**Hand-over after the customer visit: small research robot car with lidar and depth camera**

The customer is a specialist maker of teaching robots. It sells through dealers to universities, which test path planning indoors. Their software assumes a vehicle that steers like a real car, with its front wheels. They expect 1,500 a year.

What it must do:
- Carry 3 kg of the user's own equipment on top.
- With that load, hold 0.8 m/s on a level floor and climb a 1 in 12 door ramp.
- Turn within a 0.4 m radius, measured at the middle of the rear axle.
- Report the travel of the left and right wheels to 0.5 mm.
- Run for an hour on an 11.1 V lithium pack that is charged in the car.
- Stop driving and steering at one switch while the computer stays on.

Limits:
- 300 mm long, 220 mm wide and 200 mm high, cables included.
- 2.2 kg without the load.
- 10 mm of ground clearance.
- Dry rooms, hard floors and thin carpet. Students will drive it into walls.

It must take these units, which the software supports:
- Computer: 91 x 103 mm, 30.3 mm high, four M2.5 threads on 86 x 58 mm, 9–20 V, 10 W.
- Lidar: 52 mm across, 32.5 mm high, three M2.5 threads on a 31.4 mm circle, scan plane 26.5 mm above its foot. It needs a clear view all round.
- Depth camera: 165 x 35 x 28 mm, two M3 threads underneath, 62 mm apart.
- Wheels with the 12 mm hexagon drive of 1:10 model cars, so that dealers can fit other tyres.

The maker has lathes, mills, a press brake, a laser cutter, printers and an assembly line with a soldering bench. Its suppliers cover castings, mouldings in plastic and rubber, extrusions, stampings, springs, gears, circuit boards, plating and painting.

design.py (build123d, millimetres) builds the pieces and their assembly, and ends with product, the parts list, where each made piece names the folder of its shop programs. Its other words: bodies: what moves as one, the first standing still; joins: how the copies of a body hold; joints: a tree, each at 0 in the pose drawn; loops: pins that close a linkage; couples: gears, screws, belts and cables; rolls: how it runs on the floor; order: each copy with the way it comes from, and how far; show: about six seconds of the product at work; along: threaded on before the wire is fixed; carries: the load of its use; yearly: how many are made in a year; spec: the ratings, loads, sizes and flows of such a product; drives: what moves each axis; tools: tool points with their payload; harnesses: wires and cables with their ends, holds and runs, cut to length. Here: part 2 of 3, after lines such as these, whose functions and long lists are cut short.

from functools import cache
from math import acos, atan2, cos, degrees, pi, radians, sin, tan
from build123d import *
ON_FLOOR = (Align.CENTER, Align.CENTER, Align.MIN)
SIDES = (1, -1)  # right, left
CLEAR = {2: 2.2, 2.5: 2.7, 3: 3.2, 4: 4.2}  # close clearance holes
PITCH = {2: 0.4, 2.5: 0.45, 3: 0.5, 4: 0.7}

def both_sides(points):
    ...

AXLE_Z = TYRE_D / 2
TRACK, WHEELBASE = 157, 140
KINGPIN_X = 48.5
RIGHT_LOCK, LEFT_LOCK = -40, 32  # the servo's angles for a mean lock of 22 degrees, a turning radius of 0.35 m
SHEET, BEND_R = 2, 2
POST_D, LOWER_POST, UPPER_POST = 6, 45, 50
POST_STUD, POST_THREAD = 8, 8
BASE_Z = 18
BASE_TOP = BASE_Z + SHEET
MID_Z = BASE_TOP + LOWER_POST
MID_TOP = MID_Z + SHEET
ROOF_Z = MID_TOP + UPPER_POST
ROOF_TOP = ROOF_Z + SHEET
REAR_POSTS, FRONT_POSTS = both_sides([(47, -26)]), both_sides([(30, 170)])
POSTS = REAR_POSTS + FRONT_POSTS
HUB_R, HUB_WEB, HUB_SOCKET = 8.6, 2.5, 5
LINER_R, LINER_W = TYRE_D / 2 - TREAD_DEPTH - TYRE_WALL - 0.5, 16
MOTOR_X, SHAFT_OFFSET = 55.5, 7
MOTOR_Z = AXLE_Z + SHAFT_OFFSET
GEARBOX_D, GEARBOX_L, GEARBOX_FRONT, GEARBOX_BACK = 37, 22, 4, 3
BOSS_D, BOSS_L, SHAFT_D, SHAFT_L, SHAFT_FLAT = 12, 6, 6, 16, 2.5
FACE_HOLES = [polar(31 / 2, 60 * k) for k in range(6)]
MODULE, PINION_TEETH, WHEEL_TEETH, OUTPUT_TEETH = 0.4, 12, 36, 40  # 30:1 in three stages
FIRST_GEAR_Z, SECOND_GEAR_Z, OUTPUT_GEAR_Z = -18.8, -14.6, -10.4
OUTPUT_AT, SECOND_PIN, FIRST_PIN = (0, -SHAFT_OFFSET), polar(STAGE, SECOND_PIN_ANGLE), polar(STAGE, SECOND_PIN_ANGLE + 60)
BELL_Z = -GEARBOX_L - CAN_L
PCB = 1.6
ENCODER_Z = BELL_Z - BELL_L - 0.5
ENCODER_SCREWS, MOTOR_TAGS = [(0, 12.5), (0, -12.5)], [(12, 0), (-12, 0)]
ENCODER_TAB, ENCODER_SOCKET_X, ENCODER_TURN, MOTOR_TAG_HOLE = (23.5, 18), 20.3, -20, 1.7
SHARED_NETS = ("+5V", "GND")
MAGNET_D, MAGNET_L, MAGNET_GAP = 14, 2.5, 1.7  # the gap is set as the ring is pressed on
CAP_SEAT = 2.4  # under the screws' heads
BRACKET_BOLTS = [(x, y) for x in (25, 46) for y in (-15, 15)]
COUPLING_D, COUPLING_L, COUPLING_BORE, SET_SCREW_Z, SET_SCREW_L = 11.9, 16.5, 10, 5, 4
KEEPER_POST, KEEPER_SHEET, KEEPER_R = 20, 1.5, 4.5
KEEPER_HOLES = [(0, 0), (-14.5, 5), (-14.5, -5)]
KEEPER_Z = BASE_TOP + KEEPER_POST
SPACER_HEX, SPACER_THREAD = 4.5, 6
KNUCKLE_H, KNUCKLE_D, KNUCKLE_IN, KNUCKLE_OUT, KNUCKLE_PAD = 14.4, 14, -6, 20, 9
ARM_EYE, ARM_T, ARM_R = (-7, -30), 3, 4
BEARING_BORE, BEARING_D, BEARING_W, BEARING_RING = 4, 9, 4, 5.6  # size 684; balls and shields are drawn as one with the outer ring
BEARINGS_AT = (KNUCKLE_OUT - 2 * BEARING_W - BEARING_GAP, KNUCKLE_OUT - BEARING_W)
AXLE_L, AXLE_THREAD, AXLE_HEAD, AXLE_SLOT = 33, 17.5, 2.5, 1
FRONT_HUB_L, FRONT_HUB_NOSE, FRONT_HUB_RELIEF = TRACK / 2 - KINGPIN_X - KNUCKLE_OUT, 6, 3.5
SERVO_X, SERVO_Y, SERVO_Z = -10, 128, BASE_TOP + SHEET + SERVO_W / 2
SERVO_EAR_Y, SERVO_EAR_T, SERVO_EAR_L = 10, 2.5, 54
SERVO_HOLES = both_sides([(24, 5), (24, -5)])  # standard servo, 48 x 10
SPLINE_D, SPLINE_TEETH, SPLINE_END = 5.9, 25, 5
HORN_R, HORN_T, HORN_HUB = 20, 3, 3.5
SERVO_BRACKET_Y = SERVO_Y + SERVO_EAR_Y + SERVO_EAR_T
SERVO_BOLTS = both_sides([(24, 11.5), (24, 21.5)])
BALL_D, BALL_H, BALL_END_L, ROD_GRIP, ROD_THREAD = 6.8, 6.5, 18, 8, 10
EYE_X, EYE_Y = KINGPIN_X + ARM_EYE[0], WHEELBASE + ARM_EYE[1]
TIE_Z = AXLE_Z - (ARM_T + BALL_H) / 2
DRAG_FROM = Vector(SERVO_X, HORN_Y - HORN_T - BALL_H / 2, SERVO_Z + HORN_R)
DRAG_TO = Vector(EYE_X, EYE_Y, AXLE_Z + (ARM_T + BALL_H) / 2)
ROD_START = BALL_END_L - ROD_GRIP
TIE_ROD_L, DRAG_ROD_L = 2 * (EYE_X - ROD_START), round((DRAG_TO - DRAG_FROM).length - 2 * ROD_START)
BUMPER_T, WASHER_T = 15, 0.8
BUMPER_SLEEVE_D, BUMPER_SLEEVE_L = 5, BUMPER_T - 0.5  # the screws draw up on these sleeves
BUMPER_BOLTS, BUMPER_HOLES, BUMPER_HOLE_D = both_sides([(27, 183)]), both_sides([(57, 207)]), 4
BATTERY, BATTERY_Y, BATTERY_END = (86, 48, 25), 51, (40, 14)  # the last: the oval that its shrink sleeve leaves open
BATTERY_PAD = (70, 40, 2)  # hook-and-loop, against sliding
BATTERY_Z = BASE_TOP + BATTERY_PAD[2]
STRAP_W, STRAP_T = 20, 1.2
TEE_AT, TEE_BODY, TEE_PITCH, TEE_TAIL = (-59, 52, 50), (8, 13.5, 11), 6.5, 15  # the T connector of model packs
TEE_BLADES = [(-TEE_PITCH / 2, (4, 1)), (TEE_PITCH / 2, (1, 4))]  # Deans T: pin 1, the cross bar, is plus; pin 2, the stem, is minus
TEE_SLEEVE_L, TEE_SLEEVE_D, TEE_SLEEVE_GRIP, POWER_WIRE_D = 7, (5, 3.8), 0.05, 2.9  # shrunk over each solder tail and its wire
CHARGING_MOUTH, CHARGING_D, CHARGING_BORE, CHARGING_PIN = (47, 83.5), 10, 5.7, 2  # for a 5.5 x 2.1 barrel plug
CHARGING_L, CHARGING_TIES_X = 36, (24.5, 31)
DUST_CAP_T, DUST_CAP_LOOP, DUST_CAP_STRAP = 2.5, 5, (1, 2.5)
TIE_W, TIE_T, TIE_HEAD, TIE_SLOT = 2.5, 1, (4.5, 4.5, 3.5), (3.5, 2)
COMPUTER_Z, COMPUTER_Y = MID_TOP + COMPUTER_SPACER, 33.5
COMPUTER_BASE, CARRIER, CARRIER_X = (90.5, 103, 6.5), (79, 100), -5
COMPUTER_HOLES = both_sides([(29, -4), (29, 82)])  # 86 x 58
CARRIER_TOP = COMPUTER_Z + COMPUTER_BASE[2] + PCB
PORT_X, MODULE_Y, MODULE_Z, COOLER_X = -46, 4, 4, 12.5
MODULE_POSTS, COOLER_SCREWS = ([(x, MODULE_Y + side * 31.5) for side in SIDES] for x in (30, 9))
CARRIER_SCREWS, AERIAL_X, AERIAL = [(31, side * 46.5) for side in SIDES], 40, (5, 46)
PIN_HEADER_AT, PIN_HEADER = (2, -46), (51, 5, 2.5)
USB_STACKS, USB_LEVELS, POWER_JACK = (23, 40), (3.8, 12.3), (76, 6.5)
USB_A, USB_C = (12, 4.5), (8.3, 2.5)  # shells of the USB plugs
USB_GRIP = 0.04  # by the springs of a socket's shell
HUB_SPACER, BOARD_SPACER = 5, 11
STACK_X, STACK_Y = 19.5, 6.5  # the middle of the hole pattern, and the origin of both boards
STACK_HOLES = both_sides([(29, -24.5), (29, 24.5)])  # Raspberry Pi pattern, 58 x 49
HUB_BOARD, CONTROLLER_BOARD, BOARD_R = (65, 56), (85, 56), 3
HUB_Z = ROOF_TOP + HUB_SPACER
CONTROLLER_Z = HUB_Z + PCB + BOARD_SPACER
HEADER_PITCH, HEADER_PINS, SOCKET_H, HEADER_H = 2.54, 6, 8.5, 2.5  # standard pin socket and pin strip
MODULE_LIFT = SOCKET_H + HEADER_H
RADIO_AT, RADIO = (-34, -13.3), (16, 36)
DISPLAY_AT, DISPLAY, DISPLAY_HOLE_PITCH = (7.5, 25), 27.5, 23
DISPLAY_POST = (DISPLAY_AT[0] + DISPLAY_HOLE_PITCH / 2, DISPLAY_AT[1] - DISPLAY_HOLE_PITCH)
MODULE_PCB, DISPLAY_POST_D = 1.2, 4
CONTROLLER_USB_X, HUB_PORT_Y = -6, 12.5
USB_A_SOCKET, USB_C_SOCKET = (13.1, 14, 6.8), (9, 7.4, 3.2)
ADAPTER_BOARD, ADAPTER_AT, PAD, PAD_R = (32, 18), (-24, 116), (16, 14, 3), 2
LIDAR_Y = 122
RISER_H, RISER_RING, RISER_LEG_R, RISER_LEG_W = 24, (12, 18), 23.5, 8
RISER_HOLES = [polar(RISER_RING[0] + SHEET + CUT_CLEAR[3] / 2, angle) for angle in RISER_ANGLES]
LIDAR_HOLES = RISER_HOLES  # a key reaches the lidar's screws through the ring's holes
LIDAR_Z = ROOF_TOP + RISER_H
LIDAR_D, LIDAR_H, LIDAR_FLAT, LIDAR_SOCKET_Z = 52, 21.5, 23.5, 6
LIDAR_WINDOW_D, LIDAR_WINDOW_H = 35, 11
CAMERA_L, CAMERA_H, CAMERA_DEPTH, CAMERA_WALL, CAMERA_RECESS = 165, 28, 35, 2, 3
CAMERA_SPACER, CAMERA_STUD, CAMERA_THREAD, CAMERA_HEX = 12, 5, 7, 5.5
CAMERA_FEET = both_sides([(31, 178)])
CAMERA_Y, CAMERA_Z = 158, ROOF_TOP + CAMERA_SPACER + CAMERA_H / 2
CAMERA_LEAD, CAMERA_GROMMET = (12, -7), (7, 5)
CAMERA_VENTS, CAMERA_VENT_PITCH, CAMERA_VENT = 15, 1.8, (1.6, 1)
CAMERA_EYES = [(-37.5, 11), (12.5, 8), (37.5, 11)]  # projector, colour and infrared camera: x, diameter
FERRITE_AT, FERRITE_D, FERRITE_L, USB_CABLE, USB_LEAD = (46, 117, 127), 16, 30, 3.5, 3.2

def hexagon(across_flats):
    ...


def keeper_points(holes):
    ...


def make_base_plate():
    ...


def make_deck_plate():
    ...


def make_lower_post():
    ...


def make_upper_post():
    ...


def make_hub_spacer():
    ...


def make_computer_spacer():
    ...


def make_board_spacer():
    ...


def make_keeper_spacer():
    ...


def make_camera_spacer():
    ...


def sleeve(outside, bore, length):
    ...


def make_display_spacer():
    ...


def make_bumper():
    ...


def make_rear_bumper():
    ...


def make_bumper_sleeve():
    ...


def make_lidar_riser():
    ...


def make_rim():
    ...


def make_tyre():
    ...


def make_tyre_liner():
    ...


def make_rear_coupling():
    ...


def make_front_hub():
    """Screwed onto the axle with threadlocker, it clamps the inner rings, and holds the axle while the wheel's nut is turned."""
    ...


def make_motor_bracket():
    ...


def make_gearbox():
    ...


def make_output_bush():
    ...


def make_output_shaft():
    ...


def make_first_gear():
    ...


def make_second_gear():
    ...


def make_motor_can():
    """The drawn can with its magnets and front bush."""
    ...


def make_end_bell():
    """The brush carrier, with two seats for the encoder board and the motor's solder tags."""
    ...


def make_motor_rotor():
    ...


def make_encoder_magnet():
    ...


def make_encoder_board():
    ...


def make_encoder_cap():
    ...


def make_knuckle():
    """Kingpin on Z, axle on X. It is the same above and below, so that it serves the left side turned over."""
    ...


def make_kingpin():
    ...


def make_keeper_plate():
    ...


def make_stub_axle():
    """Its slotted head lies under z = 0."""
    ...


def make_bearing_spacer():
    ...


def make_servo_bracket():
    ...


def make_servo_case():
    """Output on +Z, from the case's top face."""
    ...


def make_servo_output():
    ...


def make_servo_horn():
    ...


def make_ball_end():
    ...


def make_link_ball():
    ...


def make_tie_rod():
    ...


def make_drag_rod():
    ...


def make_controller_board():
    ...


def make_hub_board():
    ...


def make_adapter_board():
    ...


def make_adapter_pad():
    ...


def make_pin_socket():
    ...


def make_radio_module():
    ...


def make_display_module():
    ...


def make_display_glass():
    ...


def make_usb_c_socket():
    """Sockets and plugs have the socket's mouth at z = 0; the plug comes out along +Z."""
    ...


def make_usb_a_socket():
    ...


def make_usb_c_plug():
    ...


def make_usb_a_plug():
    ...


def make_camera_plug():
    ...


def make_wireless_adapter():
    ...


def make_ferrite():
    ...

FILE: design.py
# ---------------------------------------------------------------- computer, about the middle of its base

def make_computer_base():
    width, length, height = COMPUTER_BASE
    with BuildPart() as base:
        with BuildSketch():
            RectangleRounded(width, length, 4)
            RectangleRounded(48, length - 20, 4, mode=Mode.SUBTRACT)
        extrude(amount=height)
        with BuildSketch(Plane.XY.offset(height)):  # the kerb round the board, with the aerials on the right
            RectangleRounded(width, length, 4)
            with Locations((CARRIER_X - 2, 0)):
                Rectangle(CARRIER[0] + 4.4, CARRIER[1] + 0.4, mode=Mode.SUBTRACT)
        extrude(amount=1)
        with Locations((AERIAL_X, 0, height + 1)):
            Box(*AERIAL, 0.8, mode=Mode.SUBTRACT)
        with Locations(*[(x, y - COMPUTER_Y) for x, y in COMPUTER_HOLES]):
            Hole(2.5 / 2, height - 0.5)
    return base.part


def make_computer_carrier():
    """The carrier board with the module in its socket; z = 0 is the carrier's top face."""
    with BuildPart() as carrier:
        with BuildSketch(), Locations((CARRIER_X, 0)):
            RectangleRounded(*CARRIER, 3)
        extrude(amount=-PCB)
        for place, size in (((-12, MODULE_Y, 0), (8, 73, 7)), ((11.5, MODULE_Y, MODULE_Z), (45, 69.6, MODULE_PCB)),  # edge socket, module
                            (PIN_HEADER_AT, PIN_HEADER), ((-4, 46, 0), (16, 4, 4)), ((16, 46, 0), (16, 4, 4)),  # header, camera sockets
                            ((PORT_X + 7, POWER_JACK[0] - COMPUTER_Y, 0), (14, 9, 11))):  # power socket
            with Locations(place):
                Box(*size, align=ON_FLOOR)
        with Locations(*MODULE_POSTS):
            Cylinder(2.5, MODULE_Z, align=ON_FLOOR)
        with Locations(*[(x, y, MODULE_Z + MODULE_PCB) for x, y in MODULE_POSTS + COOLER_SCREWS], *CARRIER_SCREWS):
            add(make_pan_screw(2, MODULE_PCB))
        with Locations(Pos(PORT_X, POWER_JACK[0] - COMPUTER_Y, POWER_JACK[1]) * Rot(0, 90, 0)):
            Hole(5.6 / 2, 10)
    return carrier.part


def make_computer_pins():
    with BuildPart() as pins:
        with GridLocations(HEADER_PITCH, HEADER_PITCH, 20, 2):
            Box(0.64, 0.64, 6, align=ON_FLOOR)
    return pins.part


def make_computer_sockets():
    """USB-C, network, two USB stacks and DisplayPort: y, shell (depth, width, height) and mouths (z, width, height)."""
    sockets = [(-9, (8, 9, 3.2), [(1.6, *USB_C)]), (5.5, (21, 16, 13.5), [(6, 11.8, 8.5)]), (59, (15, 17.5, 6), [(3, 16, 4.5)])]
    sockets += [(y, (17.5, 14.5, 15.8), [(z, USB_A[0], USB_A[1] - USB_GRIP) for z in USB_LEVELS]) for y in USB_STACKS]
    with BuildPart() as row:
        for y, shell, mouths in sockets:
            with Locations((PORT_X, y - COMPUTER_Y, 0)):
                Box(*shell, align=(Align.MIN, Align.CENTER, Align.MIN))
                for z, width, height in mouths:
                    with Locations((0, 0, z)):
                        Box(2 * min(10, shell[0] - 1.5), width, height, mode=Mode.SUBTRACT)
    return row.part


def make_computer_cooler():
    width, length, height, fan = 39, 58, 17, 35
    with BuildPart() as cooler:
        Box(width, length, height, align=ON_FLOOR)
        with Locations((0, 0, 4)), GridLocations(3, 0, 12, 1):
            Box(1.8, length, height - 5, align=ON_FLOOR, mode=Mode.SUBTRACT)
        with Locations((0, 0, height - 8)):
            Cylinder(fan / 2, 8, align=ON_FLOOR, mode=Mode.SUBTRACT)
            Cylinder(8, 7.5, align=ON_FLOOR)
        with Locations((0, 0, height - 4)), PolarLocations(12, 9):
            Box(9.5, 0.8, 6, rotation=(40, 0, 0))
    return cooler.part


# ---------------------------------------------------------------- battery and sensors

def make_battery():
    with BuildPart() as pack:
        Box(*BATTERY, align=ON_FLOOR)
        fillet(pack.edges().filter_by(Axis.X), 3)
        fillet(pack.faces().filter_by(Axis.X).edges(), 1.5)
        with BuildSketch(*[Plane.YZ.offset(side * BATTERY[0] / 2) for side in SIDES]), Locations((0, BATTERY[2] / 2)):
            Ellipse(BATTERY_END[0] / 2, BATTERY_END[1] / 2)
        extrude(amount=0.2, both=True, mode=Mode.SUBTRACT)
    return pack.part


def make_battery_pad():
    with BuildPart() as pad:
        with BuildSketch():
            RectangleRounded(*BATTERY_PAD[:2], PAD_R)
        extrude(amount=BATTERY_PAD[2])
    return pad.part


def make_battery_strap():
    """Round pack, pad and base plate, whose underside lies on z = 0."""
    height = BATTERY_Z + BATTERY[2] - BASE_Z
    with BuildPart() as strap:
        with BuildSketch(Plane.YZ), Locations((0, height / 2)):
            RectangleRounded(BATTERY[1] + 2 * STRAP_T, height + 2 * STRAP_T, STRAP_T + 0.5)
            RectangleRounded(BATTERY[1], height, 0.5, mode=Mode.SUBTRACT)
        extrude(amount=STRAP_W / 2, both=True)
    return strap.part


def tee_half(blades_from):
    """The mating face lies on z = 0."""
    with BuildPart() as half:
        with BuildSketch():
            RectangleRounded(*TEE_BODY[:2], 1)
        extrude(amount=TEE_BODY[2])
        with Locations((0, 0, TEE_BODY[2] / 2)), Locations(Rot(90, 0, 0)), GridLocations(TEE_BODY[0], 2.4, 2, 3):  # finger grooves
            Cylinder(0.5, TEE_BODY[1], mode=Mode.SUBTRACT)
        add(tee_blades(blades_from, TEE_TAIL))
    return half.part


def tee_blades(start, end):
    with BuildPart() as blades:
        for y, section in TEE_BLADES:
            with Locations((0, y, start)):
                Box(*section, end - start, align=ON_FLOOR)
    return blades.part


def make_tee_plug():
    return tee_half(-8)


def make_tee_socket():
    with BuildPart() as socket:
        add(tee_half(0))
        add(tee_blades(0, 8), mode=Mode.SUBTRACT)
    return socket.part


def make_tee_sleeve():
    width, thickness = TEE_BLADES[0][1]
    with BuildPart() as tube:
        Cone(TEE_SLEEVE_D[0] / 2, TEE_SLEEVE_D[1] / 2, TEE_SLEEVE_L, align=ON_FLOOR)
        Box(width, thickness - TEE_SLEEVE_GRIP, TEE_TAIL - TEE_BODY[2], align=ON_FLOOR, mode=Mode.SUBTRACT)
        with Locations((0, 0, TEE_TAIL - TEE_BODY[2])):
            Cylinder(POWER_WIRE_D / 2, TEE_SLEEVE_L, align=ON_FLOOR, mode=Mode.SUBTRACT)
    return tube.part


def make_charging_socket():
    """Its mouth lies on z = 0."""
    with BuildPart() as socket:
        with BuildSketch(Plane.XZ):
            Polygon((0, -CHARGING_L), (2.6, -CHARGING_L), (3.2, 9 - CHARGING_L), (CHARGING_D / 2, 11 - CHARGING_L), (CHARGING_D / 2, 0),
                    (CHARGING_BORE / 2, 0), (CHARGING_BORE / 2, -10), (CHARGING_PIN / 2, -10), (CHARGING_PIN / 2, -2), (0, -2), align=None)
        revolve(axis=Axis.Z)
    return socket.part


def make_dust_cap():
    """It plugs the charging socket, and hangs on it by a looped strap."""
    thickness, width = DUST_CAP_STRAP
    with BuildPart() as cap:
        with BuildSketch(Plane.XZ), Locations((CHARGING_D / 2 + DUST_CAP_LOOP - thickness / 2, 0)):
            Circle(DUST_CAP_LOOP)
            Circle(DUST_CAP_LOOP - thickness, mode=Mode.SUBTRACT)
        extrude(amount=width / 2, both=True)
        add(make_charging_socket(), mode=Mode.SUBTRACT)
        Cylinder(CHARGING_D / 2, DUST_CAP_T, align=ON_FLOOR)
        with Locations((0, 0, -4)):
            add(sleeve(CHARGING_BORE, CHARGING_PIN + 1, 4))
    return cap.part


def make_socket_tie():
    """A cable tie round the charging socket, whose axis is Z, and the base plate under it."""
    radius, drop = CHARGING_D / 2, CHARGING_D / 2 + SHEET
    with BuildPart() as tie:
        with BuildSketch():
            for more, mode in ((TIE_T, Mode.ADD), (0, Mode.SUBTRACT)):
                Circle(radius + more, mode=mode)
                Rectangle(2 * (radius + more), drop + more, align=(Align.CENTER, Align.MAX), mode=mode)
        extrude(amount=TIE_W / 2, both=True)
        fillet(tie.edges().filter_by(Axis.Z).group_by(Axis.Y)[0], TIE_T)
        with Locations(Pos(0, -drop) * Rot(90, 0, 0)):
            Box(*TIE_HEAD, align=ON_FLOOR)
    return tie.part


def make_lidar_body():
    with BuildPart() as body:
        with BuildSketch():
            Circle(LIDAR_D / 2)
            with Locations((0, -LIDAR_FLAT)):
                Rectangle(LIDAR_D, LIDAR_D, align=(Align.CENTER, Align.MAX), mode=Mode.SUBTRACT)
        extrude(amount=LIDAR_H)
        fillet(body.faces().filter_by(Axis.Z).edges(), 0.8)
        with Locations((0, 0, 6)):  # the rotor's room, round the motor's stator
            add(sleeve(LIDAR_WINDOW_D - 2.4, 10, 8), mode=Mode.SUBTRACT)
        with Locations((0, 0, LIDAR_H)):
            Hole(LIDAR_WINDOW_D / 2 - 1.2, LIDAR_H - 14)
            with PolarLocations(21, 2, 45):  # wells of the case's screws
                Hole(2, 6)
        with Locations(*LIDAR_HOLES):
            Hole(2.5 / 2, 5)
        with Locations((0, -LIDAR_FLAT, LIDAR_SOCKET_Z)):
            Box(7.8, 7, 3.7, mode=Mode.SUBTRACT)
    return body.part


def make_lidar_window():
    with BuildPart() as window:
        Cylinder(LIDAR_WINDOW_D / 2, LIDAR_WINDOW_H, align=ON_FLOOR)
        fillet(window.edges().sort_by(Axis.Z)[-1], 0.8)
        Cone(LIDAR_WINDOW_D / 2 + 1, LIDAR_WINDOW_D / 2, 1, align=ON_FLOOR)
        Cylinder(LIDAR_WINDOW_D / 2 - 1.2, LIDAR_WINDOW_H - 1.2, align=ON_FLOOR, mode=Mode.SUBTRACT)
    return window.part


def make_lidar_rotor():
    """The motor's bell with the emitter and the receiver on it"""
    with BuildPart() as rotor:
        with Locations((0, 0, 7)):
            Cylinder(14, 10, align=ON_FLOOR)
            Cylinder(10.06 / 2, 7, align=ON_FLOOR, mode=Mode.SUBTRACT)
        with Locations((0, 0, 17)):
            Box(20, 18, 13.5, align=ON_FLOOR)
        with Locations(Pos(0, 10, LIDAR_H + 5) * Rot(90, 0, 0)), GridLocations(9, 0, 2, 1):
            Cylinder(3.5, 4)
    return rotor.part


def make_camera_shell():
    """Length on X, height on Y; the back's rim is at z = 0 and the camera looks along -Z."""
    inner = (CAMERA_L - 2 * CAMERA_WALL, CAMERA_H - 2 * CAMERA_WALL)
    with BuildPart() as shell:
        with BuildSketch():
            SlotOverall(CAMERA_L, CAMERA_H)
        extrude(amount=-CAMERA_DEPTH)
        fillet(shell.faces().filter_by(Axis.Z).edges(), 0.6)
        with BuildSketch():
            SlotOverall(*inner)
        extrude(amount=-CAMERA_RECESS, taper=20, mode=Mode.SUBTRACT)
        with BuildSketch(Plane.XY.offset(-CAMERA_RECESS - CAMERA_WALL)):
            SlotOverall(*inner)
        extrude(amount=-CAMERA_DEPTH, mode=Mode.SUBTRACT)
        with GridLocations(CAMERA_L, 0, 2, 1):  # the vent groove along each end
            Box(1.6, 3, 2 * CAMERA_DEPTH, mode=Mode.SUBTRACT)
            with Locations(*[(0, 0, -CAMERA_RECESS - CAMERA_WALL - 1 - k * CAMERA_VENT_PITCH) for k in range(CAMERA_VENTS)]):
                Box(3 * CAMERA_WALL, *CAMERA_VENT, mode=Mode.SUBTRACT)
        with BuildSketch():  # seam of the back cover
            SlotOverall(CAMERA_L - 2, CAMERA_H - 2)
            SlotOverall(CAMERA_L - 2.6, CAMERA_H - 2.6, mode=Mode.SUBTRACT)
        extrude(amount=-0.5, mode=Mode.SUBTRACT)
        with Locations((*CAMERA_LEAD, -CAMERA_RECESS)):
            Cone(CAMERA_GROMMET[0] / 2, CAMERA_GROMMET[1] / 2, CAMERA_RECESS, align=ON_FLOOR)
        with Locations((0, 0, -CAMERA_RECESS)), GridLocations(CAMERA_L - CAMERA_H + 6, 0, 2, 1):  # caps over its screws
            Hole(3, 0.5)
        with Locations(*[Pos(x, -CAMERA_H / 2, CAMERA_Y - y) * Rot(-90, 0, 0) for x, y in CAMERA_FEET]):
            Cylinder(3.5, CAMERA_STUD + 2, align=ON_FLOOR)
            Hole(3 / 2, CAMERA_STUD + 1)
    return shell.part


def make_camera_optics():
    """The board with the projector and both cameras"""
    with BuildPart() as optics:
        with Locations((0, 0, -CAMERA_RECESS - CAMERA_WALL - 3)):
            Box(CAMERA_L - CAMERA_H, CAMERA_H - 8, 3, align=ON_FLOOR)
        for x, diameter in CAMERA_EYES:
            with Locations((x, 0, -18)):
                Box(14, 13, 10, align=ON_FLOOR)
            with Locations((x, 0, 1 - CAMERA_DEPTH)):
                Cylinder(diameter / 2, CAMERA_DEPTH - 19, align=ON_FLOOR)
                Hole(diameter / 2 - 1.5, 0.6)
    return optics.part


def make_camera_front():
    with BuildPart() as front:
        with BuildSketch(Plane.XY.offset(0.5 - CAMERA_DEPTH)):
            SlotOverall(CAMERA_L - 2 * CAMERA_WALL, CAMERA_H - 2 * CAMERA_WALL)
            for x, diameter in CAMERA_EYES:
                with Locations((x, 0)):
                    Circle(diameter / 2, mode=Mode.SUBTRACT)
        extrude(amount=1.5)
    return front.part


# ---------------------------------------------------------------- standard parts

def shank(d, length):
    with BuildPart() as rod:
        with Locations((0, 0, -length)):
            Cylinder(d / 2, length, align=ON_FLOOR)
        chamfer(rod.edges().sort_by(Axis.Z)[0], 0.12 * d)
    return rod.part


@cache
def make_pan_screw(d, length):
    head_d, head_h = {2: (4, 1.6), 2.5: (5, 2.1), 3: (5.6, 2.4), 4: (8, 3.1)}[d]  # ISO 7045
    with BuildPart() as screw:
        Cylinder(head_d / 2, head_h, align=ON_FLOOR)
        fillet(screw.edges().sort_by(Axis.Z)[-1], 0.55 * head_h)
        with Locations((0, 0, head_h)), PolarLocations(0, 2, 0, 180):
            Box(0.9 * d, 0.22 * d, head_h, mode=Mode.SUBTRACT)
        add(shank(d, length))
    return screw.part


def make_cap_screw(d, length):
    head_d, key = {2.5: (4.5, 2), 3: (5.5, 2.5)}[d]  # ISO 4762
    with BuildPart() as screw:
        Cylinder(head_d / 2, d, align=ON_FLOOR)
        extrude(Pos(0, 0, 0.45 * d) * hexagon(key), d, mode=Mode.SUBTRACT)
        add(shank(d, length))
    return screw.part


def make_set_screw():
    with BuildPart() as screw:  # ISO 4026 M3x4
        add(shank(3, SET_SCREW_L))
        extrude(hexagon(1.5), -1.2, mode=Mode.SUBTRACT)
    return screw.part


@cache
def make_lock_nut(d):
    flats, body, height = {3: (5.5, 2.4, 4), 4: (7, 3.2, 5)}[d]  # ISO 10511
    with BuildPart() as nut:
        extrude(hexagon(flats), body)
        Cylinder(0.47 * flats, height, align=ON_FLOOR)
        fillet(nut.edges().sort_by(Axis.Z)[-1], 0.5)
        Hole(d / 2)
    return nut.part


# ---------------------------------------------------------------- places

UP, DOWN, FORWARD, BACK, RIGHT, LEFT = (0, 0, 1), (0, 0, -1), (0, 1, 0), (0, -1, 0), (1, 0, 0), (-1, 0, 0)
FLIP = Rot(0, 180, 0)


def facing(origin, way):
    """A place whose Z points that way, level, with its Y upward."""
    return Plane(origin, x_dir=Vector(UP).cross(Vector(way)), z_dir=way).location


def point(place, *local):
    return list((place * Pos(*local)).position)


def mesh_angle(centre, teeth, mate, mate_teeth, mate_angle):
    """How far a gear is turned so that its teeth fall between those of its mate."""
    line = degrees(atan2(centre[1] - mate[1], centre[0] - mate[0]))
    return line + 180 + 180 / teeth - (mate_angle - line) * mate_teeth / teeth


SECOND_TURN = mesh_angle(SECOND_PIN, PINION_TEETH, OUTPUT_AT, OUTPUT_TEETH, 0)
FIRST_TURN = mesh_angle(FIRST_PIN, PINION_TEETH, SECOND_PIN, WHEEL_TEETH, SECOND_TURN)
ROTOR_TURN = mesh_angle((0, 0), PINION_TEETH, FIRST_PIN, WHEEL_TEETH, FIRST_TURN)
MOTORS = [facing((side * MOTOR_X, 0, MOTOR_Z), (side, 0, 0)) for side in SIDES]
ENCODERS = [motor * Location((0, 0, ENCODER_Z), ENCODER_TURN) * FLIP for motor in MOTORS]
WHEELS = [facing((side * TRACK / 2, y, AXLE_Z), (side, 0, 0)) for y in (0, WHEELBASE) for side in SIDES]
COUPLINGS = [wheel * Pos(0, 0, -COUPLING_L) for wheel in WHEELS[:2]]
STUBS = [facing((side * KINGPIN_X, WHEELBASE, AXLE_Z), (side, 0, 0)) for side in SIDES]
SERVO = facing((SERVO_X, SERVO_Y, SERVO_Z), BACK)
DRAG_WAY = (DRAG_TO - DRAG_FROM).normalized()
DRAG_ACROSS = DRAG_WAY.cross(Vector(UP))
BALLS = [Pos(EYE_X, EYE_Y, TIE_Z), Pos(-EYE_X, EYE_Y, TIE_Z), facing(DRAG_FROM, BACK), Pos(DRAG_TO)]
BALL_ENDS = [BALLS[0] * Rot(0, 0, 180), BALLS[1], Plane(DRAG_FROM, x_dir=DRAG_WAY, z_dir=DRAG_ACROSS).location,
             Plane(DRAG_TO, x_dir=-DRAG_WAY, z_dir=DRAG_ACROSS.cross(DRAG_WAY)).location]
CHARGING_SOCKET = facing((*CHARGING_MOUTH, BASE_TOP + CHARGING_D / 2), RIGHT)
TEE_HALVES = [facing(TEE_AT, way) for way in (BACK, FORWARD)]
TEE_SLEEVES = [half * Location((0, side * TEE_PITCH / 2, TEE_BODY[2]), 45 + 45 * side) for half in TEE_HALVES for side in SIDES]
COMPUTER = Pos(0, COMPUTER_Y, CARRIER_TOP)
HUB, CONTROLLER = Pos(STACK_X, STACK_Y, HUB_Z), Pos(STACK_X, STACK_Y, CONTROLLER_Z)
ADAPTER = Pos(*ADAPTER_AT, MID_TOP + PAD[2])
DISPLAY_PLACE = CONTROLLER * Pos(*DISPLAY_AT, PCB + MODULE_LIFT)
USB_C_Z, SOCKET_PROUD = PCB + USB_C_SOCKET[2] / 2, 0.5
USB_C_PORTS = [CONTROLLER * facing((CONTROLLER_USB_X, CONTROLLER_BOARD[1] / 2 + SOCKET_PROUD, USB_C_Z), FORWARD),
               HUB * facing((-HUB_BOARD[0] / 2 - SOCKET_PROUD, -HUB_PORT_Y, USB_C_Z), LEFT),
               ADAPTER * facing((ADAPTER_BOARD[0] / 2 + SOCKET_PROUD, 0, USB_C_Z), RIGHT)]
DONGLE_PORT = HUB * facing((-HUB_BOARD[0] / 2 - SOCKET_PROUD, HUB_PORT_Y, PCB + USB_A_SOCKET[2] / 2), LEFT)
# The computer's ports for the controller, the hub, the lidar and the camera
USB_A_PORTS = [facing((PORT_X, USB_STACKS[stack], CARRIER_TOP + USB_LEVELS[level]), LEFT) for stack, level in ((1, 1), (0, 1), (1, 0), (0, 0))]
LIDAR = Pos(0, LIDAR_Y, LIDAR_Z)
CAMERA = facing((0, CAMERA_Y, CAMERA_Z), BACK)

if __name__ == "__main__":
    def copies(piece, places):
        return [place * piece for place in places]

    def upright(points, z, origin=Pos()):
        return [origin * Pos(x, y, z) for x, y in points]

    def inverted(points, z, origin=Pos()):
        return [place * FLIP for place in upright(points, z, origin)]

    servo_foot, servo_ears = Pos(0, SERVO_BRACKET_Y, 0), SERVO * Pos(-SERVO_X, 0, -SERVO_EAR_Y)
    assembly = Compound(children=[
        Pos(0, 0, BASE_Z) * make_base_plate(),  # Base plate-1
        *copies(make_deck_plate(), [Pos(0, 0, MID_Z), Pos(0, 0, ROOF_Z)]),  # Deck plate
        *copies(make_lower_post(), upright(POSTS, BASE_TOP)),  # Lower post
        *copies(make_upper_post(), upright(POSTS, MID_TOP)),  # Upper post
        *copies(make_pan_screw(3, 8), inverted(POSTS, BASE_Z) + upright(REAR_POSTS, ROOF_TOP)),  # Post screw
        *copies(make_cap_screw(3, 8), upright(FRONT_POSTS, ROOF_TOP) + inverted(CAMERA_FEET, ROOF_Z)),  # Nose screw
        Pos(0, 0, BASE_TOP) * make_bumper(),  # Bumper-1
        Pos(0, 0, BASE_TOP) * make_rear_bumper(),  # Rear bumper-1
        *copies(make_bumper_sleeve(), upright(BUMPER_BOLTS, BASE_TOP)),  # Bumper sleeve
        *copies(sleeve(9, CLEAR[3], WASHER_T), upright(BUMPER_BOLTS, BASE_TOP + BUMPER_SLEEVE_L)),  # Bumper washer
        *copies(make_pan_screw(3, 22), upright(BUMPER_BOLTS, BASE_TOP + BUMPER_SLEEVE_L + WASHER_T)),  # Bumper screw
        *copies(make_lock_nut(3), inverted(BUMPER_BOLTS, BASE_Z)),  # Bumper nut

        *copies(make_motor_bracket(), MOTORS),  # Motor bracket
        *copies(make_pan_screw(3, 10), inverted(both_sides(BRACKET_BOLTS), BASE_Z - SHEET)),  # Bracket screw
        *copies(make_lock_nut(3), upright(both_sides(BRACKET_BOLTS), BASE_TOP)),  # Bracket nut
        *copies(make_gearbox(), MOTORS),  # Gearbox
        *copies(make_output_bush(), [motor * Pos(*OUTPUT_AT, -GEARBOX_FRONT) for motor in MOTORS]),  # Output bush
        *copies(make_output_shaft(), [motor * Pos(*OUTPUT_AT) for motor in MOTORS]),  # Output shaft
        *copies(make_first_gear(), [motor * Location((*FIRST_PIN, FIRST_GEAR_Z), FIRST_TURN) for motor in MOTORS]),  # First gear
        *copies(make_second_gear(), [motor * Location((*SECOND_PIN, SECOND_GEAR_Z), SECOND_TURN) for motor in MOTORS]),  # Second gear
        *copies(make_motor_can(), [motor * Pos(0, 0, BELL_Z) for motor in MOTORS]),  # Motor can
        *copies(make_end_bell(), [motor * Location((0, 0, BELL_Z), ENCODER_TURN) * FLIP for motor in MOTORS]),  # End bell
        *copies(make_motor_rotor(), [motor * Rot(0, 0, ROTOR_TURN) for motor in MOTORS]),  # Motor rotor
        *copies(make_pan_screw(3, 5), [place for motor in MOTORS for place in upright(FACE_HOLES, SHEET, motor)]),  # Motor screw
        *copies(make_encoder_board(), ENCODERS),  # Encoder board
        *copies(make_encoder_magnet(), [board * Pos(0, 0, PCB + MAGNET_GAP) for board in ENCODERS]),  # Encoder magnet
        *copies(make_encoder_cap(), [board * Pos(0, 0, PCB) for board in ENCODERS]),  # Encoder cap
        *copies(make_pan_screw(2, 8), [place for board in ENCODERS for place in upright(ENCODER_SCREWS, PCB + CAP_SEAT, board)]),  # Encoder screw
        *copies(make_rear_coupling(), COUPLINGS),  # Rear coupling
        *copies(make_set_screw(), [hub * Pos(0, SHAFT_FLAT + SET_SCREW_L, SET_SCREW_Z) * Rot(-90, 0, 0) for hub in COUPLINGS]),  # Set screw

        *copies(make_rim(), WHEELS),  # Rim
        *copies(make_tyre(), WHEELS),  # Tyre
        *copies(make_tyre_liner(), [wheel * Pos(0, 0, -LINER_W / 2) for wheel in WHEELS]),  # Tyre liner
        *copies(make_pan_screw(4, 8), [wheel * Pos(0, 0, HUB_WEB) for wheel in WHEELS[:2]]),  # Wheel screw
        *copies(make_lock_nut(4), [wheel * Pos(0, 0, HUB_WEB) for wheel in WHEELS[2:]]),  # Wheel nut

        *copies(make_knuckle(), [Pos(KINGPIN_X, WHEELBASE, AXLE_Z), Pos(-KINGPIN_X, WHEELBASE, AXLE_Z) * FLIP]),  # Knuckle
        *copies(make_kingpin(), upright(keeper_points(KEEPER_HOLES[:1]), BASE_TOP)),  # Kingpin
        *copies(make_keeper_spacer(), upright(keeper_points(KEEPER_HOLES[1:]), BASE_TOP)),  # Keeper spacer
        *copies(make_keeper_plate(), [Location((side * KINGPIN_X, WHEELBASE, KEEPER_Z), 90 - 90 * side) for side in SIDES]),  # Keeper plate
        *copies(make_pan_screw(2.5, 6), inverted(keeper_points(KEEPER_HOLES), BASE_Z)),  # Keeper screw
        *copies(make_pan_screw(2.5, 6), upright(keeper_points(KEEPER_HOLES), KEEPER_Z + KEEPER_SHEET)),  # Keeper screw
        *copies(sleeve(BEARING_D, BEARING_RING + 0.1, BEARING_W), [stub * Pos(0, 0, z) for stub in STUBS for z in BEARINGS_AT]),  # Bearing outer ring

        *copies(sleeve(BEARING_RING, BEARING_BORE, BEARING_W), [stub * Pos(0, 0, z) for stub in STUBS for z in BEARINGS_AT]),  # Bearing inner ring
        *copies(make_bearing_spacer(), [stub * Pos(0, 0, BEARINGS_AT[0] + BEARING_W) for stub in STUBS]),  # Bearing spacer
        *copies(make_stub_axle(), [stub * Pos(0, 0, BEARINGS_AT[0]) for stub in STUBS]),  # Stub axle
        *copies(make_front_hub(), [stub * Pos(0, 0, KNUCKLE_OUT) for stub in STUBS]),  # Front hub
        servo_foot * Pos(0, 0, BASE_TOP) * make_servo_bracket(),  # Servo bracket-1
        *copies(make_pan_screw(3, 10), upright(SERVO_BOLTS, BASE_TOP + SHEET, servo_foot)),  # Bracket screw
        *copies(make_lock_nut(3), inverted(SERVO_BOLTS, BASE_Z, servo_foot)),  # Bracket nut
        SERVO * make_servo_case(),  # Servo case-1
        SERVO * make_servo_output(),  # Servo output-1
        SERVO * Pos(0, 0, SPLINE_END) * make_servo_horn(),  # Servo horn-1
        *copies(make_pan_screw(3, 10), upright(SERVO_HOLES, 0, servo_ears)),  # Bracket screw
        *copies(make_lock_nut(3), inverted(SERVO_HOLES, -SERVO_EAR_T - SHEET, servo_ears)),  # Bracket nut
        SERVO * Pos(0, 0, SPLINE_END + HORN_T) * make_pan_screw(3, 6),  # Servo screw-1
        *copies(make_link_ball(), BALLS),  # Link ball
        *copies(make_ball_end(), BALL_ENDS),  # Ball end
        BALL_ENDS[1] * Pos(ROD_START, 0) * Rot(0, 90, 0) * make_tie_rod(),  # Tie rod-1
        BALL_ENDS[2] * Pos(ROD_START, 0) * Rot(0, 90, 0) * make_drag_rod(),  # Drag rod-1
        BALLS[0] * Pos(0, 0, -BALL_H / 2) * FLIP * make_pan_screw(3, 22),  # Right arm screw-1
        BALLS[1] * Pos(0, 0, -BALL_H / 2) * FLIP * make_pan_screw(3, 16),  # Left arm screw-1
        BALLS[2] * Pos(0, 0, BALL_H / 2) * make_pan_screw(3, 10),  # Horn screw-1
        *copies(make_lock_nut(3), [BALLS[3] * Pos(0, 0, BALL_H / 2), BALLS[1] * Pos(0, 0, BALL_H / 2 + ARM_T)]),  # Arm nut

        Pos(0, BATTERY_Y, BASE_TOP) * make_battery_pad(),  # Battery pad-1
        Pos(0, BATTERY_Y, BATTERY_Z) * make_battery(),  # Battery-1
        Pos(0, BATTERY_Y, BASE_Z) * make_battery_strap(),  # Battery strap-1
        TEE_HALVES[0] * make_tee_socket(),  # T socket-1
        TEE_HALVES[1] * make_tee_plug(),  # T plug-1
        *copies(make_tee_sleeve(), TEE_SLEEVES),  # T sleeve
        CHARGING_SOCKET * make_charging_socket(),  # Charging socket-1
        CHARGING_SOCKET * make_dust_cap(),  # Dust cap-1
        *copies(make_socket_tie(), [Pos(x - CHARGING_MOUTH[0], 0) * CHARGING_SOCKET for x in CHARGING_TIES_X]),  # Socket tie
        Pos(0, COMPUTER_Y, COMPUTER_Z) * make_computer_base(),  # Computer base-1
        COMPUTER * make_computer_carrier(),  # Computer carrier-1
        COMPUTER * make_computer_sockets(),  # Computer sockets-1
        COMPUTER * Pos(*PIN_HEADER_AT, PIN_HEADER[2]) * make_computer_pins(),  # Computer pins-1
        COMPUTER * Pos(COOLER_X, MODULE_Y, MODULE_Z + MODULE_PCB) * make_computer_cooler(),  # Computer cooler-1
        *copies(make_computer_spacer(), upright(COMPUTER_HOLES, MID_TOP)),  # Computer spacer
        *copies(make_pan_screw(2.5, 14), inverted(COMPUTER_HOLES, MID_Z)),  # Computer screw
        Pos(*ADAPTER_AT, MID_TOP) * make_adapter_pad(),  # Adapter pad-1
        ADAPTER * make_adapter_board(),  # Adapter board-1

        HUB * make_hub_board(),  # Hub board-1
        CONTROLLER * make_controller_board(),  # Controller board-1
        *copies(make_hub_spacer(), upright(STACK_HOLES, -HUB_SPACER, HUB)),  # Hub spacer
        *copies(make_board_spacer(), upright(STACK_HOLES, PCB, HUB)),  # Board spacer
        *copies(make_pan_screw(2.5, 14), inverted(STACK_HOLES, -HUB_SPACER - SHEET, HUB)),  # Stack screw
        *copies(make_pan_screw(2.5, 6), upright(STACK_HOLES, PCB, CONTROLLER)),  # Board screw
        *copies(make_pin_socket(), upright([RADIO_AT, DISPLAY_AT], PCB, CONTROLLER)),  # Pin socket
        CONTROLLER * Pos(*RADIO_AT, PCB + MODULE_LIFT) * make_radio_module(),  # Radio module-1
        DISPLAY_PLACE * make_display_module(),  # Display module-1
        DISPLAY_PLACE * Pos(0, -DISPLAY_HOLE_PITCH / 2, MODULE_PCB) * make_display_glass(),  # Display glass-1
        CONTROLLER * Pos(*DISPLAY_POST, PCB) * make_display_spacer(),  # Display spacer-1
        CONTROLLER * Pos(*DISPLAY_POST) * FLIP * make_pan_screw(2, 5),  # Display screw-1
        CONTROLLER * Pos(*DISPLAY_POST, PCB + MODULE_LIFT + MODULE_PCB) * make_pan_screw(2, 5),  # Display screw-2
        *copies(make_usb_c_socket(), USB_C_PORTS),  # USB C socket
        *copies(make_usb_c_plug(), USB_C_PORTS),  # USB C plug
        *copies(make_usb_a_plug(), USB_A_PORTS[:3]),  # USB A plug
        DONGLE_PORT * make_usb_a_socket(),  # USB A socket-1
        DONGLE_PORT * make_wireless_adapter(),  # Wireless adapter-1

        Pos(0, LIDAR_Y, ROOF_TOP) * make_lidar_riser(),  # Lidar riser-1
        *copies(make_pan_screw(3, 10), inverted(RISER_HOLES, -RISER_H - SHEET, LIDAR)),  # Bracket screw
        *copies(make_lock_nut(3), upright(RISER_HOLES, SHEET - RISER_H, LIDAR)),  # Bracket nut
        *copies(make_cap_screw(2.5, 6), inverted(LIDAR_HOLES, -SHEET, LIDAR)),  # Lidar screw
        LIDAR * make_lidar_body(),  # Lidar body-1
        LIDAR * make_lidar_rotor(),  # Lidar rotor-1
        LIDAR * Pos(0, 0, LIDAR_H) * make_lidar_window(),  # Lidar window-1
        *copies(make_camera_spacer(), inverted(CAMERA_FEET, ROOF_TOP + CAMERA_SPACER)),  # Camera spacer
        CAMERA * make_camera_shell(),  # Camera shell-1
        CAMERA * make_camera_optics(),  # Camera optics-1
        CAMERA * make_camera_front(),  # Camera front-1
        facing(FERRITE_AT, BACK) * make_ferrite(),  # Ferrite-1
        USB_A_PORTS[3] * make_camera_plug(),  # Camera plug-1
    ])


# ---------------------------------------------------------------- product

def named(piece, *numbers):
    return [f"{piece}-{n}" for n in numbers]


def run_of(piece, first, count):
    return named(piece, *range(first, first + count))


def each(number, *pieces):
    return [f"{piece}-{number}" for piece in pieces]


def bought(name, finish, material=None, grams=None, threads=None):
    facts = {"bought": name, "finish": finish, "material": material, "grams": grams, "threads": threads}
    return {key: value for key, value in facts.items() if value}


def thread(d, start, end, male=False):
    return {"male": male, "d": d, "pitch": PITCH[d], "from": list(start), "to": list(end)}


def axial(d, start, end, points=((0, 0),), male=False):
    return [thread(d, (x, y, start), (x, y, end), male) for x, y in points]


def both_ends(d, length, depth, male=False):
    return axial(d, 0, depth, male=male) + axial(d, length, length - depth, male=male)


def channel_net(channel, wire):
    """A motor wire's net at the controller."""
    return wire if wire in SHARED_NETS else f"{channel}_{wire}"


def put(names, way=None, travel=30):
    return {"put": [names] if isinstance(names, str) else names, **({"from": list(way), "travel": travel} if way else {})}


GREY, BLACK, GLOSS, WHITE = "#9aa3b0 anodised", "#1b1b1d plastic", "#08080a plastic", "#e6e6ea plastic"
BRASS, STEEL = "brass C360", "free-cutting steel 11SMnPb30"
# name: material, finish, threads
MADE = {
    "Base plate": ("aluminium 6061-T6", GREY, []),
    "Deck plate": ("aluminium 6061-T6", GREY, []),
    "Bumper": ("foam", "#202022 rubber", []),
    "Rear bumper": ("foam", "#202022 rubber", []),
    "Bumper sleeve": (BRASS, "brass", []),
    "Motor bracket": ("steel DC01", "black paint", []),
    "Encoder board": ("FR4", "green plastic", []),
    "Encoder cap": ("ABS", BLACK, []),
    "Rear coupling": (BRASS, "nickel", []),
    "Rim": ("ABS", BLACK, []),
    "Tyre": ("rubber NR", "black rubber", []),
    "Tyre liner": ("foam", "dark grey rubber", []),
    "Knuckle": ("PA6-GF30", BLACK, []),
    "Kingpin": (STEEL, "zinc steel", []),
    "Keeper plate": ("stainless steel 304", "stainless steel", []),
    "Bearing spacer": (BRASS, "brass", []),
    "Stub axle": (STEEL, "zinc steel", axial(4, AXLE_L, AXLE_L - AXLE_THREAD, male=True)),
    "Front hub": (BRASS, "nickel", axial(4, FRONT_HUB_L, FRONT_HUB_RELIEF)),
    "Servo bracket": ("aluminium 5052-H32", "black anodised", []),
    "Tie rod": ("mild steel S235", "blackened steel", both_ends(3, TIE_ROD_L, ROD_THREAD, male=True)),
    "Drag rod": ("mild steel S235", "blackened steel", both_ends(3, DRAG_ROD_L, ROD_THREAD, male=True)),
    "Adapter pad": ("foam", "dark grey rubber", []),
    "Adapter board": ("FR4", "green plastic", []),
    "Hub board": ("FR4", "green plastic", []),
    "Controller board": ("FR4", "green plastic", []),
    "Lidar riser": ("steel DC01", "black paint", []),
}
GEARMOTOR = "MG513 gear motor 12 V 4 W with 30:1 spur gearbox"
SERVO_UNIT = "digital servo 4.8-7.4 V, 20 kg cm, metal gears"
BALL_LINK = "M3 ball link with brass ball and self-locking nylon shank"
JETSON = "Jetson Orin Nano 4 GB computer 9-20 V 10 W with carrier, fan and base"
OLED = "0.96 inch OLED display module 3.3 V"
LIDAR_UNIT = "N10P lidar 5 V 1.8 W with brushless motor"
CAMERA_UNIT = "Astra S depth camera, USB 5 V 2 W"
CHARGING_UNIT = "moulded barrel socket 5.5 x 2.1 with dust cap, of the pack's charging lead"
BOUGHT = {
    "Lower post": bought("round standoff M3 x 45, female at both ends", "nickel", "brass", 9.8, both_ends(3, LOWER_POST, POST_THREAD)),
    "Upper post": bought("round standoff M3 x 50, male and female", "nickel", "brass", 12,
                         axial(3, UPPER_POST, UPPER_POST - POST_THREAD) + axial(3, -1, -POST_STUD, male=True)),
    "Keeper spacer": bought("hexagon standoff M2.5 x 20, female at both ends", "brass", "brass", 2.4, both_ends(2.5, KEEPER_POST, SPACER_THREAD)),
    "Board spacer": bought("hexagon standoff M2.5 x 11, tapped through", "brass", "brass", 1.2, axial(2.5, 0, BOARD_SPACER)),
    "Display spacer": bought("round standoff M2 x 11, tapped through", "nickel", "brass", 0.9, axial(2, 0, MODULE_LIFT)),
    "Camera spacer": bought("hexagon standoff M3 x 12, male and female", "black anodised", "aluminium", 0.8,
                            axial(3, CAMERA_SPACER, CAMERA_SPACER - CAMERA_THREAD) + axial(3, -1, -CAMERA_STUD, male=True)),
    "Computer spacer": bought("plain hexagon spacer, bore 2.7, 7 long", "brass", "brass", 0.7),
    "Hub spacer": bought("plain hexagon spacer, bore 2.7, 5 long", "brass", "brass", 0.5),
    "Gearbox": bought(GEARMOTOR, "zinc steel", "zinc", 50, axial(3, 0, -GEARBOX_FRONT, FACE_HOLES)),
    "Output bush": bought(GEARMOTOR, "bronze", "sintered bronze", 2),
    "Output shaft": bought(GEARMOTOR, "steel", "steel", 11),
    "First gear": bought(GEARMOTOR, "steel", "steel", 3.8),
    "Second gear": bought(GEARMOTOR, "steel", "steel", 4.3),
    "Motor can": bought(GEARMOTOR, "zinc steel", "steel", 45),
    "End bell": bought(GEARMOTOR, BLACK, "PA6", 5, axial(2, BELL_Z - ENCODER_Z, 0, ENCODER_SCREWS)),
    "Motor rotor": bought(GEARMOTOR, "copper", "steel", 32),
    "Encoder magnet": bought("nylon-bonded ferrite encoder ring 14 x 2.5, 13 pole pairs", "dark grey plastic", "PA6", 1.4),
    "Servo case": bought(SERVO_UNIT, BLACK, "PA6", 58),
    "Servo output": bought(SERVO_UNIT, "brass", "brass", 2, axial(3, SPLINE_END, 0)),
    "Servo horn": bought("25T aluminium servo horn", "black paint", "aluminium", 2, axial(3, HORN_T, 0, [(0, HORN_R)])),
    # The rods form their own threads in the nylon shanks, which locks them; the threads are drawn as cut
    "Ball end": bought(BALL_LINK, BLACK, "PA6", 0.6, [thread(3, (BALL_END_L, 0, 0), (ROD_START - 2, 0, 0))]),
    "Link ball": bought(BALL_LINK, "brass", "brass", 1),
    "Bearing outer ring": {"bought": "BEARING 684"},
    "Bearing inner ring": {"bought": "BEARING 684"},
    "Battery": bought("lithium battery pack 3S 11.1 V 3500 mAh with 10 A protection board, thermistor and fused charging lead",
                      "#1f63b5 plastic", "PVC", 210),
    "T socket": bought("T connector, socket", "#a3202a plastic", "PA6", 2.5),
    "T plug": bought("T connector, plug", "#a3202a plastic", "PA6", 2.5),
    "T sleeve": bought("heat-shrink sleeve 6/2", BLACK, "HDPE", 0.1),
    "Charging socket": bought(CHARGING_UNIT, BLACK, "PVC", 4),
    "Dust cap": bought(CHARGING_UNIT, BLACK, "PVC", 0.4),
    "Socket tie": bought("nylon cable tie 2.5 x 100", BLACK, "PA6", 0.2),
    "Battery pad": bought("self-adhesive hook-and-loop pad 70 x 40, both halves", "black fabric", "fabric", 2),
    "Battery strap": bought("hook-and-loop strap 20 x 200", "black fabric", "fabric", 3),
    "Computer base": bought(JETSON, BLACK, "ABS", 30, axial(2.5, 0, COMPUTER_BASE[2] - 0.5, [(x, y - COMPUTER_Y) for x, y in COMPUTER_HOLES])),
    "Computer carrier": bought(JETSON, "#121416 plastic", "FR4", 65),
    "Computer sockets": bought(JETSON, "nickel", "steel", 22),
    "Computer pins": bought(JETSON, "gold", "brass", 1),
    "Computer cooler": bought(JETSON, "black paint", "aluminium", 58),
    "Pin socket": bought("pin socket 1 x 6, 2.54 pitch", BLACK, "PBT", 0.5),
    "Radio module": bought("Bluetooth serial radio module 5 V", "#4c7fa8 plastic", "FR4", 4),
    "Display module": bought(OLED, "#1d4f94 plastic", "FR4", 2),
    "Display glass": bought(OLED, GLOSS, "glass", 2),
    "USB C socket": bought("USB-C socket, 16 pins", "nickel", "brass", 0.6),
    "USB A socket": bought("USB-A socket", "nickel", "brass", 2),
    "USB C plug": bought("moulded USB-C plug of a USB lead", WHITE, "PVC", 3),
    "USB A plug": bought("moulded USB-A plug of a USB lead", WHITE, "PVC", 5),
    "Camera plug": bought("moulded USB-A plug of the camera's lead", BLACK, "PVC", 7),
    "Ferrite": bought("moulded ferrite sleeve 16 x 30 round the camera's lead", BLACK, "PVC", 18),
    "Wireless adapter": bought("dual-band USB wireless adapter 5 V", BLACK, "ABS", 14),
    # The lidar's and the camera's threads are brass inserts, drawn as one with their cases
    "Lidar body": bought(LIDAR_UNIT, BLACK, "PC", 40, axial(2.5, 0, 5, LIDAR_HOLES)),
    "Lidar rotor": bought(LIDAR_UNIT, "dark grey plastic", "PC", 16),
    "Lidar window": bought(LIDAR_UNIT, GLOSS, "PC", 4),
    "Camera shell": bought(CAMERA_UNIT, "#232326 plastic", "ABS", 90,
                           [thread(3, (x, -CAMERA_H / 2, CAMERA_Y - y), (x, CAMERA_STUD + 1 - CAMERA_H / 2, CAMERA_Y - y)) for x, y in CAMERA_FEET]),
    "Camera optics": bought(CAMERA_UNIT, "#2c3440 plastic", "aluminium", 130),
    "Camera front": bought(CAMERA_UNIT, GLOSS, "PC", 10),
    # Screws in tapped metal have a locking patch (DIN 267-28)
    "Nose screw": bought("ISO4762 M3x8", "blackened steel"),
    "Bracket nut": bought("ISO10511 M3", "blackened steel"),
    "Bumper washer": bought("ISO7093 M3 wide washer", "zinc steel", "steel", 0.4),
    **{piece: {"bought": standard} for piece, standard in {
        "Post screw": "ISO7045 M3x8", "Bumper screw": "ISO7045 M3x22", "Bumper nut": "ISO10511 M3",
        "Bracket screw": "ISO7045 M3x10", "Motor screw": "ISO7045 M3x5", "Encoder screw": "ISO7045 M2x8",
        "Set screw": "ISO4026 M3x4", "Wheel screw": "ISO7045 M4x8", "Wheel nut": "ISO10511 M4",
        "Keeper screw": "ISO7045 M2.5x6", "Servo screw": "ISO7045 M3x6", "Right arm screw": "ISO7045 M3x22",
        "Left arm screw": "ISO7045 M3x16", "Horn screw": "ISO7045 M3x10", "Arm nut": "ISO10511 M3",
        "Computer screw": "ISO7045 M2.5x14", "Stack screw": "ISO7045 M2.5x14", "Board screw": "ISO7045 M2.5x6",
        "Display screw": "ISO7045 M2x5", "Lidar screw": "ISO4762 M2.5x6"}.items()},
}

bodies = {"chassis": ["Base plate-1"], "horn": ["Servo output-1", "Servo horn-1", "Servo screw-1", "Link ball-3", "Horn screw-1"],
          "drag link": ["Drag rod-1", *named("Ball end", 3, 4)], "tie link": ["Tie rod-1", *named("Ball end", 1, 2)],
          "lidar rotor": ["Lidar rotor-1"]}
joints, couples, drives = [], [], []
# The front hubs are glued with high-strength threadlocker, which outlasts the 0.9 N m of a lock nut
joins = [["Battery strap-1", "Battery-1", "tie"], ["Battery strap-1", "Base plate-1", "tie"],
         ["Battery pad-1", "Base plate-1", "glue"], ["Battery pad-1", "Battery-1", "glue"], ["T plug-1", "T socket-1", "press"],
         *[[f"T sleeve-{n}", half, "press"] for n, half in enumerate(("T socket-1", "T socket-1", "T plug-1", "T plug-1"), 1)],
         *[[tie, held, "tie"] for tie in named("Socket tie", 1, 2) for held in ("Charging socket-1", "Base plate-1")],
         ["Bumper-1", "Base plate-1", "glue"], ["Rear bumper-1", "Base plate-1", "glue"],
         ["Adapter pad-1", "Deck plate-1", "glue"], ["Adapter board-1", "Adapter pad-1", "glue"],
         ["Radio module-1", "Pin socket-1", "press"], ["Display module-1", "Pin socket-2", "press"],
         ["USB A socket-1", "Hub board-1", "solder"], ["Wireless adapter-1", "USB A socket-1", "press"],
         *[[socket, "Controller board-1", "solder"] for socket in named("Pin socket", 1, 2)],
         *[[f"USB C socket-{n}", f"{board} board-1", "solder"] for n, board in enumerate(("Controller", "Hub", "Adapter"), 1)],
         *[[*each(n, "USB C plug", "USB C socket"), "press"] for n in (1, 2, 3)],
         *[[plug, "Computer sockets-1", "press"] for plug in (*named("USB A plug", 1, 2, 3), "Camera plug-1")],
         *[[*each(n, "Tyre", "Rim"), "glue"] for n in (1, 2, 3, 4)]]
order, wheel_steps = [put("Base plate-1")], []


def hinge(name, on, at, axis, **more):
    return {"name": name, "type": "hinge", "on": on, "moves": name, "at": list(at), "axis": list(axis), **more}


for n, (hand, side, motor, stub) in enumerate(zip(("right", "left"), SIDES, MOTORS, STUBS), 1):
    outboard, inboard = (side, 0, 0), (-side, 0, 0)
    first, second = 2 * n - 1, 2 * n
    rear, front, knuckle = f"{hand} rear wheel", f"{hand} front wheel", f"{hand} knuckle"
    rotor, first_gear, second_gear = f"{hand} rotor", f"{hand} first gear", f"{hand} second gear"
    bodies |= {
        rear: each(n, "Output shaft", "Rear coupling", "Set screw", "Rim", "Tyre", "Tyre liner", "Wheel screw"),
        second_gear: each(n, "Second gear"),
        first_gear: each(n, "First gear"),
        rotor: each(n, "Motor rotor", "Encoder magnet"),
        knuckle: [*each(n, "Knuckle", "Link ball", "Arm nut"), *named("Bearing outer ring", first, second), f"{hand.title()} arm screw-1"],
        front: [*each(n, "Stub axle", "Bearing spacer", "Front hub", "Wheel nut"), *named("Bearing inner ring", first, second),
                *each(n + 2, "Rim", "Tyre", "Tyre liner")],
    }
    joints += [hinge(name, "chassis", point(motor, *at, z), LEFT) for name, at, z in (
        (rear, OUTPUT_AT, 0), (second_gear, SECOND_PIN, SECOND_GEAR_Z), (first_gear, FIRST_PIN, FIRST_GEAR_Z), (rotor, (0, 0), BELL_Z))]
    joints += [hinge(knuckle, "chassis", stub.position, UP), hinge(front, knuckle, point(stub, 0, 0, KNUCKLE_OUT), LEFT)]
    couples += [
        {"follows": second_gear, "drive": rear, "ratio": -OUTPUT_TEETH / PINION_TEETH, "between": each(n, "Second gear", "Output shaft")},
        {"follows": first_gear, "drive": second_gear, "ratio": -WHEEL_TEETH / PINION_TEETH, "between": each(n, "First gear", "Second gear")},
        {"follows": rotor, "drive": first_gear, "ratio": -WHEEL_TEETH / PINION_TEETH, "between": each(n, "Motor rotor", "First gear")}]
    drives.append({"joint": rear, "by": each(n, "End bell", "Output shaft"), "rated": 0.1, "peak": 0.45, "speed": 365 * 6})
    joins += [[*each(n, "Encoder magnet", "Motor rotor"), "press"], [*each(n, "Encoder board", "End bell"), "solder"],
              [*each(n, "Front hub", "Stub axle"), "glue"],
              *[[ring, f"Knuckle-{n}", "press"] for ring in named("Bearing outer ring", first, second)]]
    order += [
        {"group": f"{hand} drive", "steps": [
            put(each(n, "Gearbox", "Output bush", "Output shaft", "Motor can", "End bell", "Motor rotor", "First gear", "Second gear")),
            *[put(name, inboard) for name in each(n, "Encoder board", "Encoder magnet", "Encoder cap")],
            put(named("Encoder screw", first, second), inboard),
            put(f"Motor bracket-{n}", outboard, 60), put(run_of("Motor screw", 6 * n - 5, 6), outboard),
            put(f"Rear coupling-{n}", outboard), put(f"Set screw-{n}", UP, 8)]},
        put(f"@{hand} drive", outboard, 70),
        put(named("Bracket nut", 4 * n - 3, 4 * n - 1), BACK), put(named("Bracket nut", 4 * n - 2, 4 * n), FORWARD),
        put(run_of("Bracket screw", 4 * n - 3, 4), DOWN),
        put([f"Kingpin-{n}", *named("Keeper spacer", first, second)], UP), put(run_of("Keeper screw", 3 * n - 2, 3), DOWN),
        {"group": knuckle, "steps": [
            put(f"Knuckle-{n}"), put(each(first, "Bearing outer ring", "Bearing inner ring"), inboard),
            put(f"Bearing spacer-{n}", outboard), put(each(second, "Bearing outer ring", "Bearing inner ring"), outboard),
            put(f"Stub axle-{n}", inboard, 50), put(f"Front hub-{n}", outboard)]},
        put(f"@{knuckle}", UP), put(f"Keeper plate-{n}", UP), put(run_of("Keeper screw", 3 * n + 4, 3), UP)]
    for wheel, k, fastener in ((rear, n, "Wheel screw"), (front, n + 2, "Wheel nut")):
        wheel_steps += [{"group": wheel, "steps": [put(f"Rim-{k}"), put(f"Tyre liner-{k}", inboard), put(f"Tyre-{k}", inboard)]},
                        put(f"@{wheel}", outboard), put(f"{fastener}-{n}", outboard)]

bodies["right knuckle"].append("Link ball-4")
joints += [hinge("steering", "chassis", SERVO.position, FORWARD, moves="horn", range=[RIGHT_LOCK, LEFT_LOCK]),
           hinge("drag link", "horn", DRAG_FROM, DRAG_WAY, type="ball"),
           hinge("tie link", "right knuckle", BALLS[0].position, UP),
           hinge("lidar rotor", "chassis", LIDAR.position, UP)]
drives += [{"joint": "steering", "by": ["Servo case-1", "Servo output-1"], "rated": 0.5, "peak": 1.5, "speed": 430},
           {"joint": "lidar rotor", "by": ["Lidar body-1", "Lidar rotor-1"], "rated": 0.002, "peak": 0.004, "speed": 12 * 360}]
order += [
    {"group": "tie link", "steps": [put("Tie rod-1"), put(each(1, "Ball end", "Link ball"), RIGHT), put(each(2, "Ball end", "Link ball"), LEFT)]},
    put("@tie link", BACK),
    {"group": "drag link", "steps": [
        put("Drag rod-1"), put(each(3, "Ball end", "Link ball"), -DRAG_WAY), put(each(4, "Ball end", "Link ball"), DRAG_WAY)]},
    {"group": "servo", "steps": [
        put("Servo bracket-1"), put(["Servo case-1", "Servo output-1"], UP), put(run_of("Bracket screw", 13, 4), BACK),
        put(run_of("Bracket nut", 13, 4), FORWARD), put("Servo horn-1", BACK), put("Servo screw-1", BACK)]},
    put("@servo", UP, 50), put(run_of("Bracket screw", 9, 4), UP), put(run_of("Bracket nut", 9, 4), DOWN),
    put("@drag link", BACK), put("Horn screw-1", BACK),
    put(["Right arm screw-1", "Left arm screw-1"], DOWN), put(named("Arm nut", 1, 2), UP),
    put("Bumper-1", UP), put(named("Bumper sleeve", 1, 2), UP), put(named("Bumper washer", 1, 2), UP),
    put(named("Bumper screw", 1, 2), UP), put(named("Bumper nut", 1, 2), DOWN), put("Rear bumper-1", UP),
    put("Battery pad-1", UP), put("Battery-1", UP, 50), {"put": ["Battery strap-1"], "in_place": "wound"},
    put(["Charging socket-1", "Dust cap-1"], UP), {"put": named("Socket tie", 1, 2), "in_place": "tied"},
    put("T socket-1", LEFT), put(named("T sleeve", 1, 2), BACK, 8),
    {"group": "adapter", "steps": [put("Adapter board-1"), put("USB C socket-3", UP)]},
    {"group": "middle deck", "steps": [
        put("Deck plate-1"), put(run_of("Computer spacer", 1, 4), UP),
        put(each(1, "Computer base", "Computer carrier", "Computer sockets", "Computer pins", "Computer cooler"), UP),
        put(run_of("Computer screw", 1, 4), DOWN), put("Adapter pad-1", UP), put("@adapter", UP)]},
    {"group": "lidar", "steps": [
        put("Lidar riser-1"), put(each(1, "Lidar body", "Lidar rotor", "Lidar window"), UP),
        *[{"put": [f"Lidar screw-{n}"], "path": [[0, 0, -8], [-x, -y, 0], [0, 0, -RISER_H]]} for n, (x, y) in enumerate(LIDAR_HOLES, 1)]]},
    {"group": "hub", "steps": [put("Hub board-1"), put(["USB C socket-2", "USB A socket-1"], UP)]},
